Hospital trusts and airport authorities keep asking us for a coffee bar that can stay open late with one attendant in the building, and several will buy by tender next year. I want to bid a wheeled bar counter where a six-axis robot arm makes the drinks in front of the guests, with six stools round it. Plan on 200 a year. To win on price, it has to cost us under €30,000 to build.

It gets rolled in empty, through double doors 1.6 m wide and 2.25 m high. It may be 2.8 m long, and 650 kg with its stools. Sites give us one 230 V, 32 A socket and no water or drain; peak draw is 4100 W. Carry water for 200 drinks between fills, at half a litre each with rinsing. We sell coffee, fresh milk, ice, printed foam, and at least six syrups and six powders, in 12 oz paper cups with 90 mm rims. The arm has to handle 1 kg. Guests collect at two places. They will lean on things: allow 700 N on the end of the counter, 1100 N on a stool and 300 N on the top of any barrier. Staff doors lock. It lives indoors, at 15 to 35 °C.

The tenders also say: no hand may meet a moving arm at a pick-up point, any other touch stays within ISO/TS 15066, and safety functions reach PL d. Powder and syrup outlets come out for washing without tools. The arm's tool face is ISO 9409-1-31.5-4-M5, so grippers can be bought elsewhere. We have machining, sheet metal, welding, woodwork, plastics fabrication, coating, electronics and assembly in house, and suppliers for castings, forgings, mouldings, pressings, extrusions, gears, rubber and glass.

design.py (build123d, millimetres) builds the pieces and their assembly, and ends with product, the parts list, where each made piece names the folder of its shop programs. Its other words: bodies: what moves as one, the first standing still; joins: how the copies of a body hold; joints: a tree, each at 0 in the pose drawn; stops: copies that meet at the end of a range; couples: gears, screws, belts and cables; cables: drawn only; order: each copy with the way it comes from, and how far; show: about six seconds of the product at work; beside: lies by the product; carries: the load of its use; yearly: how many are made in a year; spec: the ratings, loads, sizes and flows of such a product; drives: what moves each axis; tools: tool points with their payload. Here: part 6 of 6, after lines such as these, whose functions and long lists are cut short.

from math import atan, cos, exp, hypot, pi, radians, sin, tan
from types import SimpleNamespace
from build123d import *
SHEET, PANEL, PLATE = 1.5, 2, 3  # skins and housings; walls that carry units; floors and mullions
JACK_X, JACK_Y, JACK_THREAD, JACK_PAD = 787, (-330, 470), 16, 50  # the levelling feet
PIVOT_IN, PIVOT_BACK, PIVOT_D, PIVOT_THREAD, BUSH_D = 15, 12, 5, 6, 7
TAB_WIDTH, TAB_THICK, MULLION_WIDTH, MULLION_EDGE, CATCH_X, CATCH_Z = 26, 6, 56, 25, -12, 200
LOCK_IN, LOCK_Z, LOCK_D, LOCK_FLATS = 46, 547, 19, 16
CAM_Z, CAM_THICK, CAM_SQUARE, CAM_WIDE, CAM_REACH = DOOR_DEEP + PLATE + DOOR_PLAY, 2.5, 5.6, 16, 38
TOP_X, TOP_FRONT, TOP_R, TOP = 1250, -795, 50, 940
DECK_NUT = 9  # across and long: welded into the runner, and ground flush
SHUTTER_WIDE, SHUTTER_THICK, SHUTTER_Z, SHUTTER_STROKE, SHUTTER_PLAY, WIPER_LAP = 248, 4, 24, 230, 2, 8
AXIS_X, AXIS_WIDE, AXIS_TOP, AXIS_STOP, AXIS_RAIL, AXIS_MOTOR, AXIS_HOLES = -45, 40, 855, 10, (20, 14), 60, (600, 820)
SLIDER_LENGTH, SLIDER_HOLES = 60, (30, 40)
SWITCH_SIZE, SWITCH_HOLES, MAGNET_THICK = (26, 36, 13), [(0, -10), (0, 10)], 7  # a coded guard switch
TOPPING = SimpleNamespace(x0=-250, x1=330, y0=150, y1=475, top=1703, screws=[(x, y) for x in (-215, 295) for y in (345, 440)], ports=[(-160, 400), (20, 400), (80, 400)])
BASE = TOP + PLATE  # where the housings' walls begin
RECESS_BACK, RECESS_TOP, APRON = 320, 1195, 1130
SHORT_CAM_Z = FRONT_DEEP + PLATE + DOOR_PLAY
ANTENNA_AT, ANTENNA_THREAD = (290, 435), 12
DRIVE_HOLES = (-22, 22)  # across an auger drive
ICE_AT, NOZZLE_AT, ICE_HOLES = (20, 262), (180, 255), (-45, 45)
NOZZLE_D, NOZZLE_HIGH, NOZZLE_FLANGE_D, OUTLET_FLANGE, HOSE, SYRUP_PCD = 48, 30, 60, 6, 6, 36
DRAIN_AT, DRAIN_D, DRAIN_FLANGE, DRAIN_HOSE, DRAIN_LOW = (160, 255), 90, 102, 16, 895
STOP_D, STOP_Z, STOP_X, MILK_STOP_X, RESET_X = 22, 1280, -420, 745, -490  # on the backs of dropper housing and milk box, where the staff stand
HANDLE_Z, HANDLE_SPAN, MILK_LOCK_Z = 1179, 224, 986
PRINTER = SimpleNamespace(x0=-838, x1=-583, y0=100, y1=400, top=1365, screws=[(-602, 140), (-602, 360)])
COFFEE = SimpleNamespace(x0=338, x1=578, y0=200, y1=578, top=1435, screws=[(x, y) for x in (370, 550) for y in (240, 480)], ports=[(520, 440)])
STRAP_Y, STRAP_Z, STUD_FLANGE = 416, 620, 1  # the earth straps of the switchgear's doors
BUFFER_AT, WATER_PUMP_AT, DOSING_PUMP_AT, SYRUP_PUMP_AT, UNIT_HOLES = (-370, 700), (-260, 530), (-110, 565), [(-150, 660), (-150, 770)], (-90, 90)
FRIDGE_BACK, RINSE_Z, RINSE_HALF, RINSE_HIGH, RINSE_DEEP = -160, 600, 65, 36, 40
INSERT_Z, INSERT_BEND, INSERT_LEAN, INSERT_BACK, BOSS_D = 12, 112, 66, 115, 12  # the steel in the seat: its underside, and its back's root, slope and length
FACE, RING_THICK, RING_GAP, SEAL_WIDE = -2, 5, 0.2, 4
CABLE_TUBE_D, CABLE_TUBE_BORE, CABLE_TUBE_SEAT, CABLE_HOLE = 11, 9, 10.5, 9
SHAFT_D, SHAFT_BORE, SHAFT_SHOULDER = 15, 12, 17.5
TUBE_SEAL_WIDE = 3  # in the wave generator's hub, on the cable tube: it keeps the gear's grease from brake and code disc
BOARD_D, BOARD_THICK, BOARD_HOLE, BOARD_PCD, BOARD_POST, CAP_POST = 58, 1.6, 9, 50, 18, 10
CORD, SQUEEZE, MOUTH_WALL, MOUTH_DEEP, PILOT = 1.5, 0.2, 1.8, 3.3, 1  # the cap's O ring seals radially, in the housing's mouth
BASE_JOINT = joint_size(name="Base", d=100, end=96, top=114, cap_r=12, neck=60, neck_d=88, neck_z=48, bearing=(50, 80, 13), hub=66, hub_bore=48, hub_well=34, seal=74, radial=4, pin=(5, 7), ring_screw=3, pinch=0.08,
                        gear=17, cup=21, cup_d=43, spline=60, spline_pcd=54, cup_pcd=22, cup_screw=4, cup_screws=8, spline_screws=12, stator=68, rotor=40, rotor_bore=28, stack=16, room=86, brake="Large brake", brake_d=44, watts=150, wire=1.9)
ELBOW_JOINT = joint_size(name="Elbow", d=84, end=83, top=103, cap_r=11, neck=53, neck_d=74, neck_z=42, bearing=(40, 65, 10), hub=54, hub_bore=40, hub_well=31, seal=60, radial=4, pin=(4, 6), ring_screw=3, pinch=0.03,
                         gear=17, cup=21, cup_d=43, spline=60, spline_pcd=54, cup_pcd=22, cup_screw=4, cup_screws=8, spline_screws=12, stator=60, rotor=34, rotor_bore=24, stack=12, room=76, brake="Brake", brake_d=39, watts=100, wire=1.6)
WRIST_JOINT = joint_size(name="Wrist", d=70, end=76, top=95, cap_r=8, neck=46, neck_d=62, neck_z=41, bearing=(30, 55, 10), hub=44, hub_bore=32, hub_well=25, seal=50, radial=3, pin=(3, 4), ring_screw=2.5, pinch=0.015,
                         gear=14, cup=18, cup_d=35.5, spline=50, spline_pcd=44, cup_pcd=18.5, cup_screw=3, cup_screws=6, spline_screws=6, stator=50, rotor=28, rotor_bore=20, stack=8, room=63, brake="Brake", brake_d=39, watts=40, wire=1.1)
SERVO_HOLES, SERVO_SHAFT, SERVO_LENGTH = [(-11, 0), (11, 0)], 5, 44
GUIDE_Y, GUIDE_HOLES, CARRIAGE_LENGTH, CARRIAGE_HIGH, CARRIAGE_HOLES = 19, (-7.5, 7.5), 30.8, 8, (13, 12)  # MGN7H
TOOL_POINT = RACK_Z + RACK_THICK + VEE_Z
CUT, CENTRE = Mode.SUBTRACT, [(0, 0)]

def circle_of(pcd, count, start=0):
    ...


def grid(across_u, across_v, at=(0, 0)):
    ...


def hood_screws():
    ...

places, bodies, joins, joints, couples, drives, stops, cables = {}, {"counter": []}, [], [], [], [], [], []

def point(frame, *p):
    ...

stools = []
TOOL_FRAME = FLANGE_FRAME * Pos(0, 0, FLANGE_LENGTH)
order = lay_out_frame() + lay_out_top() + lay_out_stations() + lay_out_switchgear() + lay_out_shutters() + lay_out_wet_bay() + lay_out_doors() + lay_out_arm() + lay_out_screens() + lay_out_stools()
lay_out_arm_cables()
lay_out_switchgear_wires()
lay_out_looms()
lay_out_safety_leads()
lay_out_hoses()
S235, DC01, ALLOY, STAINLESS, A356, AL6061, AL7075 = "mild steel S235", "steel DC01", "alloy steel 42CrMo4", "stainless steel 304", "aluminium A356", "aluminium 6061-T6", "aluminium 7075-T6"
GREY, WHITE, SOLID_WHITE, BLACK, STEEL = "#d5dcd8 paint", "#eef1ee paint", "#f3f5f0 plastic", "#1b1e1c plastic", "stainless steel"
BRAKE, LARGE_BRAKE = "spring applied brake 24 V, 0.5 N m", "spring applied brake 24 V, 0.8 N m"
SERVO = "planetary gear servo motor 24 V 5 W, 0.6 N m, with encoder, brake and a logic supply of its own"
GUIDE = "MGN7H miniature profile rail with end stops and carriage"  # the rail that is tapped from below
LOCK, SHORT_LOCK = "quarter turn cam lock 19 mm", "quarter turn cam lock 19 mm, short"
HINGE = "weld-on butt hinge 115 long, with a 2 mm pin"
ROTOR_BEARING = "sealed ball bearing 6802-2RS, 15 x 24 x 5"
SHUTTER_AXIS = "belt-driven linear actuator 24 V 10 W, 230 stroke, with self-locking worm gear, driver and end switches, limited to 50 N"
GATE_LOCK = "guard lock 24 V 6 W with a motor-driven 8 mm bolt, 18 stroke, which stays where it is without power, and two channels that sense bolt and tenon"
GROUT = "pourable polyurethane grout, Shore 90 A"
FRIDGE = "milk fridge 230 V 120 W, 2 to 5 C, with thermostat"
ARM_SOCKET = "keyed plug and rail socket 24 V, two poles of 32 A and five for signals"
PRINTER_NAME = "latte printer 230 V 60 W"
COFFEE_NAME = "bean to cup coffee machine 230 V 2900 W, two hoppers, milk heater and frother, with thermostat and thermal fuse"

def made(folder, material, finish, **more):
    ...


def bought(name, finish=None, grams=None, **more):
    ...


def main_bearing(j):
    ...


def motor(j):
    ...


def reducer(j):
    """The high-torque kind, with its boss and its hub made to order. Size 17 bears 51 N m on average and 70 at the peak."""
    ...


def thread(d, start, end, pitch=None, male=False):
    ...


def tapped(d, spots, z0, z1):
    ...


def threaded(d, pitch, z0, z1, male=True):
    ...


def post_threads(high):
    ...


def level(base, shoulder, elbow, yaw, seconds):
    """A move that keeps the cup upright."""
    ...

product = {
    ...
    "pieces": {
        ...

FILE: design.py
        "Long edge strip": made("long_edge_strip", "acrylic", SOLID_WHITE),
        "End edge strip": made("end_edge_strip", "acrylic", SOLID_WHITE),
        "Edge corner": made("edge_corner", "acrylic", SOLID_WHITE),
        "Badge": made("badge", "acrylic", SOLID_WHITE),
        "Front screen": made("front_screen", "acrylic", "clear"),
        "Left screen": made("left_screen", "acrylic", "clear"),
        "Right screen": made("right_screen", "acrylic", "clear"),
        "Shutter": made("shutter", "PC", "clear"),
        "Shutter wiper": made("shutter_wiper", "rubber EPDM", "grey rubber"),
        "Cup tube": made("cup_tube", "acrylic", "clear"),
        "Window pane": made("window_pane", "acrylic", BLACK),
        "Stool seat": made("stool_seat", "foam", SOLID_WHITE),
        "Seat insert": made("seat_insert", S235, "#4a504d paint"),
        "Seat plate": made("seat_plate", S235, "#4a504d paint"),
        "Leg bow": made("leg_bow", S235, "#4a504d paint"),
        "Footrest": made("footrest", S235, "#4a504d paint"),
        "Foot": made("foot", A356, WHITE),
        "Elbow": made("elbow", A356, WHITE),
        "Upper arm tube": made("upper_arm_tube", AL6061, WHITE),
        "Forearm tube": made("forearm_tube", AL6061, WHITE),
        "Shoulder tube end": made("shoulder_tube_end", AL6061, WHITE),
        "Elbow tube end": made("elbow_tube_end", AL6061, WHITE),
        "Forearm tube end": made("forearm_tube_end", AL6061, WHITE),
        "Tool flange": made("tool_flange", AL6061, WHITE),
        "Gripper body": made("gripper_body", AL6061, WHITE),
        "Gripper face": made("gripper_face", AL6061, WHITE),
        "Pinion": made("pinion", "stainless steel 303", STEEL),
        "Finger rack": made("finger_rack", AL7075, "aluminium"),
        "Finger": made("finger", AL6061, "#1c1e1d paint"),
        "Finger pad": made("finger_pad", "silicone", "black rubber"),
        "Driver board": made("driver_board", "FR4", "green plastic"),
        "Brake spacer": made("brake_spacer", "stainless steel 303", STEEL),
        "Base housing": made("base_housing", A356, WHITE),
        "Base front ring": made("base_front_ring", AL6061, WHITE),
        "Base hub": made("base_hub", AL7075, "aluminium"),
        "Base clamp disc": made("base_clamp_disc", ALLOY, "steel"),
        "Base cable tube": made("base_cable_tube", AL6061, "aluminium"),
        "Base rotor shaft": made("base_rotor_shaft", "stainless steel 303", STEEL),
        "Base rear plate": made("base_rear_plate", AL6061, "aluminium"),
        "Base cap": made("base_cap", "PC-ABS", "#eef1ee plastic"),
        "Base bearing outer ring": bought(main_bearing(BASE_JOINT), STEEL, 135),
        "Base bearing inner ring": bought(main_bearing(BASE_JOINT), STEEL, 135),
        "Base stator": bought(motor(BASE_JOINT), "copper", 260),
        "Base rotor": bought(motor(BASE_JOINT), "blackened steel", 70),
        "Base lip seal": bought(f"shaft seal {BASE_JOINT.hub} x {BASE_JOINT.seal} x {SEAL_WIDE}", "black rubber", 4, material="rubber NBR"),
        "Base O ring": bought(f"ORING {BASE_JOINT.cord_bore:g}x{CORD}"),
        "Elbow housing": made("elbow_housing", A356, WHITE),
        "Elbow front ring": made("elbow_front_ring", AL6061, WHITE),
        "Elbow hub": made("elbow_hub", AL7075, "aluminium"),
        "Elbow clamp disc": made("elbow_clamp_disc", ALLOY, "steel"),
        "Elbow cable tube": made("elbow_cable_tube", AL6061, "aluminium"),
        "Elbow rotor shaft": made("elbow_rotor_shaft", "stainless steel 303", STEEL),
        "Elbow rear plate": made("elbow_rear_plate", AL6061, "aluminium"),
        "Elbow cap": made("elbow_cap", "PC-ABS", "#eef1ee plastic"),
        "Elbow bearing outer ring": bought(main_bearing(ELBOW_JOINT), STEEL, 70),
        "Elbow bearing inner ring": bought(main_bearing(ELBOW_JOINT), STEEL, 80),
        "Elbow stator": bought(motor(ELBOW_JOINT), "copper", 150),
        "Elbow rotor": bought(motor(ELBOW_JOINT), "blackened steel", 40),
        "Elbow lip seal": bought(f"shaft seal {ELBOW_JOINT.hub} x {ELBOW_JOINT.seal} x {SEAL_WIDE}", "black rubber", 4, material="rubber NBR"),
        "Elbow O ring": bought(f"ORING {ELBOW_JOINT.cord_bore:g}x{CORD}"),
        "Wrist housing": made("wrist_housing", A356, WHITE),
        "Wrist front ring": made("wrist_front_ring", AL6061, WHITE),
        "Wrist hub": made("wrist_hub", AL7075, "aluminium"),
        "Wrist clamp disc": made("wrist_clamp_disc", ALLOY, "steel"),
        "Wrist cable tube": made("wrist_cable_tube", AL6061, "aluminium"),
        "Wrist rotor shaft": made("wrist_rotor_shaft", "stainless steel 303", STEEL),
        "Wrist rear plate": made("wrist_rear_plate", AL6061, "aluminium"),
        "Wrist cap": made("wrist_cap", "PC-ABS", "#eef1ee plastic"),
        "Wrist bearing outer ring": bought(main_bearing(WRIST_JOINT), STEEL, 55),
        "Wrist bearing inner ring": bought(main_bearing(WRIST_JOINT), STEEL, 65),
        "Wrist stator": bought(motor(WRIST_JOINT), "copper", 75),
        "Wrist rotor": bought(motor(WRIST_JOINT), "blackened steel", 20),
        "Wrist lip seal": bought(f"shaft seal {WRIST_JOINT.hub} x {WRIST_JOINT.seal} x {SEAL_WIDE}", "black rubber", 4, material="rubber NBR"),
        "Wrist O ring": bought(f"ORING {WRIST_JOINT.cord_bore:g}x{CORD}"),
        "Size 17 circular spline": bought(reducer(BASE_JOINT), STEEL, 70),
        "Size 17 flexspline": bought(reducer(BASE_JOINT), STEEL, 35, threads=tapped(BASE_JOINT.cup_screw, circle_of(BASE_JOINT.cup_pcd, BASE_JOINT.cup_screws), 0, 5.5)),
        "Size 17 wave generator": bought(reducer(BASE_JOINT), STEEL, 45),
        "Size 14 circular spline": bought(reducer(WRIST_JOINT), STEEL, 48),
        "Size 14 flexspline": bought(reducer(WRIST_JOINT), STEEL, 22, threads=tapped(WRIST_JOINT.cup_screw, circle_of(WRIST_JOINT.cup_pcd, WRIST_JOINT.cup_screws), 0, 5.5)),
        "Size 14 wave generator": bought(reducer(WRIST_JOINT), STEEL, 28),
        "Rotor bearing outer ring": bought(ROTOR_BEARING, STEEL, 4),
        "Rotor bearing inner ring": bought(ROTOR_BEARING, STEEL, 3),
        "Tube seal": bought(f"shaft seal {CABLE_TUBE_D} x {SHAFT_D} x {TUBE_SEAL_WIDE}", "black rubber", 0.4, material="rubber FKM"),
        "Brake": bought(BRAKE, "blackened steel", 55),
        "Brake disc": bought(BRAKE, STEEL, 10),
        "Large brake": bought(LARGE_BRAKE, "blackened steel", 78),
        "Large brake disc": bought(LARGE_BRAKE, STEEL, 10),
        "Motor encoder ring": bought("reflective optical code disc 27 mm, 900 lines and index, on a hub", "aluminium", 5),
        "Output encoder ring": bought("two-pole magnet ring 19 mm, for an absolute encoder", BLACK, 2),
        "Board post": bought("hexagon spacer M2.5 x 18, male and female", "brass", 2, material="brass", threads=post_threads(BOARD_POST)),
        "Cap post": bought("hexagon spacer M2.5 x 10, male and female", "brass", 1, material="brass", threads=post_threads(CAP_POST)),
        "Gripper servo": bought(SERVO, "blackened steel", 120, threads=tapped(3, SERVO_HOLES, 0, -6)),
        "Gripper servo shaft": bought(SERVO, STEEL, 4),
        "Guide rail": bought(GUIDE, STEEL, 14, threads=tapped(3, [(x, 0) for x in GUIDE_HOLES], 0, 4.8)),
        "Carriage": bought(GUIDE, STEEL, 15, threads=tapped(2, grid(*CARRIAGE_HOLES), CARRIAGE_HIGH, CARRIAGE_HIGH - 3)),
        "Castor": bought("low swivel castor with brake, 80 high, 300 kg", BLACK, 1100, material="steel"),
        "Levelling foot": bought("levelling foot M16 x 110 with a hexagon on top and a locking patch, 800 kg", "zinc steel", 330, material="steel", threads=threaded(JACK_THREAD, 2, 110, -6)),
        "Pivot screw": bought("door pivot screw M6 x 6 with 5 mm pin, thread lock", STEEL, 5, material="stainless steel", threads=threaded(PIVOT_THREAD, 1, 0, -TAB_THICK)),
        "Short pivot screw": bought("door pivot screw M6 x 3 with 5 mm pin, thread lock", STEEL, 4, material="stainless steel", threads=threaded(PIVOT_THREAD, 1, 0, -PLATE)),
        "Clinch nut M4": bought("CLINCH M4"),
        "Clinch nut M5": bought("CLINCH M5"),
        "Nut M4": bought("ISO4032 M4"),
        "Earth stud": bought("weld stud M4 x 8, for an earth wire", "copper", 1, material="steel", threads=threaded(4, 0.7, 8, STUD_FLANGE)),
        "Cover stud": bought("stainless weld stud M4 x 8 with a pilot", STEEL, 1, material="stainless steel", threads=threaded(4, 0.7, 8, STUD_FLANGE)),
        "Knurled nut": bought("high knurled thumb nut M4, 16 across", STEEL, 7, material="stainless steel", threads=threaded(4, 0.7, 0, 9.2, False)),
        "Runner tape": bought("double-sided acrylic foam tape 25 x 2, 2400 long", "grey rubber", 90, material="foam"),
        "End runner tape": bought("double-sided acrylic foam tape 25 x 2, 486 long", "grey rubber", 18, material="foam"),
        "Outrigger tape": bought("double-sided acrylic foam tape 25 x 2, 210 long", "grey rubber", 8, material="foam"),
        "Busbar": bought("insulated comb busbar, live and neutral, 63 A", "grey plastic", 70, material="copper"),
        "Drain cup": bought("drain cup 90 mm with a 16 mm hose spigot", STEEL, 130, material="stainless steel"),
        "Sealing screw M2.5x8": bought("socket cap screw M2.5 x 8 with an O ring under its head", STEEL, 0.5, material="stainless steel", threads=threaded(2.5, 0.45, 0, -8)),
        "Door bush": bought("snap-in flanged nylon bush 5 x 7, slit", BLACK, 1, material="PA6"),
        "Lock barrel": bought(LOCK, "blackened steel", 35, threads=threaded(LOCK_D, 1, 18, 0)),
        "Lock plug": bought(LOCK, "chrome", 20, threads=tapped(4, CENTRE, CAM_Z + CAM_THICK - 0.2, CAM_Z - 8)),
        "Lock cam": bought("straight cam 46 x 16 with a square hole", "zinc steel", 12, material="steel"),
        "Short lock barrel": bought(SHORT_LOCK, "blackened steel", 22, threads=threaded(LOCK_D, 1, 15, 0)),
        "Short lock plug": bought(SHORT_LOCK, "chrome", 13, threads=tapped(4, CENTRE, SHORT_CAM_Z + CAM_THICK - 0.2, SHORT_CAM_Z - 8)),
        "Short lock cam": bought("straight cam 28 x 16 with a square hole", "zinc steel", 7, material="steel"),
        "Hinge": bought(HINGE, GREY, 20, material="steel"),
        "Hinge leaf": bought(HINGE, GREY, 15, material="steel"),
        "Lock nut": bought("lock nut M19 x 1", "zinc steel", 8, threads=threaded(LOCK_D, 1, 0, 5, False)),
        "Key switch": bought("key switch 24 V, 19 mm", "blackened steel", 25, threads=threaded(LOCK_D, 1, 18, 0)),
        "Stop button": bought("emergency stop button 22 mm, two channels", "#c0281e plastic", 60, threads=threaded(STOP_D, 1, 0, 15)),
        "Release pendant": bought("hand-held pendant 24 V with joint selector, three-stage enabling key, coiled lead and a magnet in its back", "yellow plastic", 280),
        "Shutter axis": bought(SHUTTER_AXIS, "aluminium", 520, threads=tapped(5, [(0, y) for y in AXIS_HOLES], 0, 9)),
        "Shutter slider": bought(SHUTTER_AXIS, BLACK, 90, threads=tapped(4, grid(*SLIDER_HOLES), SHUTTER_Z, SHUTTER_Z - 8)),
        "Guard switch": bought("coded magnetic guard switch 24 V, two channels", "#c0281e plastic", 35, threads=tapped(5, SWITCH_HOLES, 0, 10)),
        "Guard magnet": bought("coded actuating magnet, self-adhesive", "#c0281e plastic", 15),
        "Gate lock": bought(GATE_LOCK, GREY, 160),
        "Gate bolt": bought(GATE_LOCK, STEEL, 14),
        "Short bed": bought(f"{GROUT}, 55 ml", SOLID_WHITE, 60, material="polyurethane"),
        "Screen bed": bought(f"{GROUT}, 95 ml", SOLID_WHITE, 100, material="polyurethane"),
        "Gate bed": bought(f"{GROUT}, 160 ml", SOLID_WHITE, 175, material="polyurethane"),
        "Light grid": bought("one bar of a slim safety light grid 24 V, type 4, 14 mm resolution", BLACK, 70),
        "Stop button nut": bought("lock nut M22 x 1", BLACK, 4, threads=threaded(STOP_D, 1, 0, 5, False)),
        "Flush pull": bought("snap-in flush pull 57 x 112", "#343a37 plastic", 25, material="PA6"),
        "Door catch": bought("magnetic door catch with M5 stud", STEEL, 20, threads=threaded(5, 0.8, 0, -6)),
        "Bar handle": bought("bar handle, 224 centres", WHITE, 90, material="aluminium", threads=tapped(4, [(0, -HANDLE_SPAN / 2), (0, HANDLE_SPAN / 2)], 0, -10)),
        "Antenna": bought("4G puck antenna with an M12 stud", BLACK, 25, threads=threaded(ANTENNA_THREAD, 1, 0, -12)),
        "Antenna nut": bought("lock nut M12 x 1", "zinc steel", 6, threads=threaded(ANTENNA_THREAD, 1, 0, 5, False)),
        "Cup sensor": bought("photoelectric cup sensor 24 V, in a wedge housing", "#5d6662 plastic", 40, threads=[thread(4, [x, TOPPING.y0, z], [x, TOPPING.y0 - 9, z]) for x, z in hood_screws()]),
        "Cable gland": bought("cable gland M20 x 1.5", BLACK, 12, material="PA6", threads=threaded(20, 1.5, 0, -10)),
        "Gland nut": bought("lock nut M20 x 1.5", BLACK, 3, material="PA6", threads=threaded(20, 1.5, 0, 5, False)),
        "Port bushing": bought("snap bushing, a cable grommet for a 44 mm hole", BLACK, 3, material="PA6"),
        "Arm bushing": bought("snap bushing, a cable grommet for a 44 mm hole in 2 mm sheet", BLACK, 3, material="PA6"),
        "Bushing": bought("snap bushing, a cable grommet for a 16 mm hole", BLACK, 1, material="PA6"),
        "Thin bushing": bought("snap bushing, a cable grommet for a 16 mm hole in 1.5 mm sheet", BLACK, 1, material="PA6"),
        "Tube sleeve": bought("food-grade silicone grommet for a 30 mm tube", "#e4e8e4 rubber", 6, material="silicone"),
        "Earth lug": bought("ring terminal M4 with toothed lock washer, for the earth wire, 4 mm2", "tin", 2, material="copper"),
        "Mains plug": bought("mains plug IEC 60309, 230 V 32 A, with earth", "#2a5db0 plastic", 250, material="PA6"),
        "DIN rail": bought("DIN rail 35 x 7.5, 380 long", "zinc steel", 130, material="steel"),
        "Earth leakage breaker": bought("earth leakage circuit breaker with overcurrent trip (RCBO), 230 V 32 A 30 mA, with screw clamp terminals", SOLID_WHITE, 220),
        "Breaker": bought("circuit breaker 230 V 16 A, live and neutral, with screw clamp terminals", SOLID_WHITE, 110),
        "Small breaker": bought("circuit breaker 230 V 6 A, live and neutral, with screw clamp terminals", SOLID_WHITE, 110),
        "End stop": bought("slide-on DIN rail end clamp with screw", "grey plastic", 8),
        "Contactor": bought("contactor 24 V coil, 25 A DC, with mirror contacts", BLACK, 350),
        "Safety relay": bought("configurable safety relay 24 V, PL e, with ten two-channel inputs and four safe outputs of 2 A", "yellow plastic", 380),
        "Terminal block": bought("terminal block with earth terminals, 4 mm2", "grey plastic", 200),
        "Arm supply": bought("power supply 230 V to 24 V 20 A, 30 A for 4 s, for the arm", "aluminium", 1600),
        "Arm fuse": bought("electronic fuse 24 V 16 A with soft start", "grey plastic", 80),
        "Logic fuse": bought("electronic fuse 24 V 1 A", "grey plastic", 60),
        "Arm socket": bought(ARM_SOCKET, "grey plastic", 50),
        "Arm plug": bought(ARM_SOCKET, "green plastic", 20),
        "Control supply": bought("power supply 230 V to 24 V 10 A", "aluminium", 900),
        "Brake chopper": bought("brake chopper 24 V with resistor", BLACK, 250),
        "Input output module": bought("controller with 24 V inputs and outputs, CAN and RS232", "grey plastic", 400),
        "Pump relay module": bought("solid-state relay module 24 V, 48 channels", "green plastic", 350),
        "Host computer": bought("fanless computer 24 V 25 W", BLACK, 1000),
        "Router": bought("4G and Ethernet router 24 V", "grey plastic", 300),
        "Fan": bought("fan 120 mm 24 V 4 W with guard", BLACK, 160),
        "Buffer tank": bought("buffer tank 5 L with level switches", SOLID_WHITE, 700, material="HDPE"),
        "Water pump": bought("diaphragm water pump 24 V 30 W with six solenoid valves", BLACK, 1400),
        "Syrup pumps": bought("bank of four diaphragm pumps 24 V 5 W with check valves", BLACK, 700),
        "Milk pump": bought("peristaltic pump 24 V 10 W", SOLID_WHITE, 300),
        "Water dosing pump": bought("peristaltic pump 24 V 10 W, with a tube for drinking water", SOLID_WHITE, 300),
        "Ice feed pump": bought("diaphragm water pump 24 V 15 W with a 2 bar pressure switch and a solenoid valve that shuts without power", BLACK, 550),
        "Water tank": bought("stacking water tank 24 L", "#b9d3e0 plastic", 1100, material="HDPE"),
        "Syrup bottle": bought("syrup bottle 1.5 L", "#a8702c plastic", 90, material="PET"),
        "Cleaner bottle": bought("bottle of milk line cleaner 1.5 L", "#5b8fc7 plastic", 90, material="PET"),
        "Rinse valves": bought("block of four selector valves 24 V 6 W for milk, water, cleaner and air, with check valves", SOLID_WHITE, 450),
        "Level sensor": bought("ultrasonic level sensor 24 V on a pipe clip", BLACK, 110),
        "Leak sensor": bought("water leak sensor 24 V", BLACK, 30),
        "Waste barrel": bought("waste barrel 32 L with strainer", "grey plastic", 1550, material="HDPE"),
        "Fridge": bought(FRIDGE, STEEL, 34000, threads=[thread(4, [x, FRIDGE_BACK, RINSE_Z], [x, FRIDGE_BACK - 8, RINSE_Z]) for x in UNIT_HOLES]),
        "Fridge door": bought(FRIDGE, STEEL, 6000),
        "Fridge coupling": bought("multiple quick coupling for six hoses and two leads, with shut-off valves", SOLID_WHITE, 60, material="PP"),
        "Milk probe": bought("temperature sensor 24 V in a glycol buffer, self-adhesive", SOLID_WHITE, 40),
        "Milk bag": bought("bag in box 12 L", SOLID_WHITE, 400, material="card"),
        "Ice maker": bought("nugget ice maker 230 V 400 W, 60 kg a day, self-cleaning, with drain pump, thermostat and thermal fuse", STEEL, 35000),
        "Ice outlet": bought("ice dispenser 24 V 20 W: insulated 1.2 kg bin, auger, flap, level switch and drain", STEEL, 2200, threads=tapped(4, [(x, 0) for x in ICE_HOLES], 0, OUTLET_FLANGE)),
        "Canister": bought("powder canister 3 L with auger", "#e6e2d6 plastic", 420, material="PP"),
        "Auger drive": bought("auger gear motor 24 V 10 W", BLACK, 220, threads=tapped(4, [(x, 0) for x in DRIVE_HOLES], 0, 9)),
        "Cup dropper": bought("scroll cup dropper for 90 mm cups, 24 V 5 W, with cup sensor", BLACK, 450),
        "Cup stack": bought("sleeve of paper cups 12 oz", "#a9b3ae plastic", 700, material="card", prop=True),
        "Printer base": bought(PRINTER_NAME, BLACK, 3000, threads=tapped(5, PRINTER.screws, TOP, TOP + 8)),
        "Printer apron": bought(PRINTER_NAME, GREY, 1000),
        "Printer column": bought(PRINTER_NAME, "#39433f paint", 5000),
        "Printer head": bought(PRINTER_NAME, GREY, 6000),
        "Coffee machine": bought(COFFEE_NAME, GREY, 27000, threads=tapped(5, COFFEE.screws, TOP, TOP + 8)),
        "Coffee cheek": bought(COFFEE_NAME, "#46524e paint", 200),
        "Coffee screen": bought(COFFEE_NAME, BLACK, 1500),
        "Grinder deck": bought(COFFEE_NAME, "#39433f paint", 5000),
        "Front hopper": bought(COFFEE_NAME, "#a3b2b0 plastic", 350),
        "Rear hopper": bought(COFFEE_NAME, "#a3b2b0 plastic", 400),
        "Hopper knob": bought(COFFEE_NAME, BLACK, 10),
        "Hopper stem": bought(COFFEE_NAME, BLACK, 10),
        "Drip tray": bought(COFFEE_NAME, STEEL, 2200),
        "Tray plinth": bought(COFFEE_NAME, BLACK, 600),
        "Splash guard": bought(COFFEE_NAME, BLACK, 700),
        "Set screw M3x4, thread lock": bought("ISO4026 M3x4"),
        "Spring washer": bought("wide conical spring washer M5, pressed flat", STEEL, 2, material="stainless steel"),
        "Glide": bought("ribbed tube glide 18 mm", BLACK, 4, material="PA6"),
        "Seat boss": bought("round weld nut M6, 12 x 12", "zinc steel", 8, material="steel", threads=tapped(6, CENTRE, 0, INSERT_Z)),
        "Deck nut": bought("round weld nut M5, 9 x 9", "zinc steel", 3, material="steel", threads=tapped(5, CENTRE, 0, DECK_NUT)),
        "Dowel 3x8": bought("ISO2338 3x8"),
        "Dowel 4x12": bought("ISO2338 4x12"),
        "Dowel 5x10": bought("ISO2338 5x10"),
        "Dowel 5x14": bought("ISO2338 5x14"),
        "Dowel 6x20": bought("ISO2338 6x20"),
        "Screw M2x8": bought("ISO4762 M2x8"),
        "Screw M2.5x8": bought("ISO4762 M2.5x8", material=STAINLESS),
        "Screw M2.5x12": bought("ISO4762 M2.5x12"),
        "Screw M2.5x16": bought("ISO4762 M2.5x16"),
        "Screw M3x8, thread lock": bought("ISO4762 M3x8"),
        "Screw M3x10": bought("ISO4762 M3x10"),
        "Screw M3x12": bought("ISO4762 M3x12"),
        "Screw M3x16, class 12.9": bought("ISO4762 M3x16"),
        "Screw M4x8, thread lock": bought("ISO4762 M4x8", material=STAINLESS),
        "Screw M4x16, class 12.9": bought("ISO4762 M4x16"),
        "Screw M4x30": bought("ISO4762 M4x30"),
        "Button screw M4x10": bought("ISO7380 M4x10"),
        "Screw M5x12": bought("ISO4762 M5x12"),
        "Screw M5x20": bought("ISO4762 M5x20", material=STAINLESS),
        "Button screw M5x20": bought("ISO7380 M5x20"),
        "Screw M6x12, thread lock": bought("ISO4762 M6x12"),
        "Button screw M8x16": bought("ISO7380 M8x16"),
        "Screw M8x35": bought("ISO4762 M8x35"),
        "Countersunk screw M3x8, thread lock": bought("ISO10642 M3x8"),
        "Countersunk screw M3x16, thread lock": bought("ISO10642 M3x16"),
        "Countersunk screw M4x20, thread lock": bought("ISO10642 M4x20"),
        "Countersunk screw M4x25, thread lock": bought("ISO10642 M4x25"),
    },
    "bodies": bodies,
    "joins": joins,
    # The controller keeps the arm off the deck, the screens and the stations; the ranges are those of the joints alone
    "joints": joints,
    "couples": couples,
    "stops": stops,
    "drives": drives,
    "tools": [{"on": "Gripper face-1", "at": point(TOOL_FRAME, 0, 0, TOOL_POINT), "payload_kg": 1}],
    "cables": cables,
    "order": order,
    "beside": stools,
    "carries": [{"on": ["Leaf-1"], "newtons": 700}, {"on": ["Stool seat-1"], "newtons": 1100}],
    "spec": {"grams": 554000, "volts": 230, "watts": 4100,
             "flows": [{"of": "water", "bar": 1, "in": [*NOZZLE_AT, RECESS_TOP], "out": [*NOZZLE_AT, RECESS_TOP - NOZZLE_HIGH + 1], "bore": 4},
                       {"of": "water", "bar": 0, "in": [*DRAIN_AT, BASE - 5], "out": [*DRAIN_AT, DRAIN_LOW + 1], "bore": 10}]},
    "show": [
        {"move": {"front shutter": SHUTTER_STROKE, "left shutter": SHUTTER_STROKE}, "seconds": 1.2},
        # To the cup dropper, and take a cup
        level(129, -23, 20, -79, 1.1), level(165, -22, 17, -46, 0.3), level(129, -5, -1, 20, 0.45), {"move": {"grip": -88}, "seconds": 0.55},
        # Under the coffee spouts
        level(165, -22, 17, -46, 0.45), level(129, -23, 20, -79, 0.3), level(20, -15, 8, -60, 0.7), level(25, 50, -94, 20, 0.7), level(25, 50, -94, 20, 0.3),
        # Set it down behind the shutter, let go, draw back, and open the hatch
        level(-44, 2, 12, -17, 0.9), level(-44, 18, 5, -17, 0.5), {"move": {"grip": 0}, "seconds": 0.55}, level(-31, 14, 17, -30, 0.5), {"move": {"front shutter": 0}, "seconds": 1.2},
    ],
}
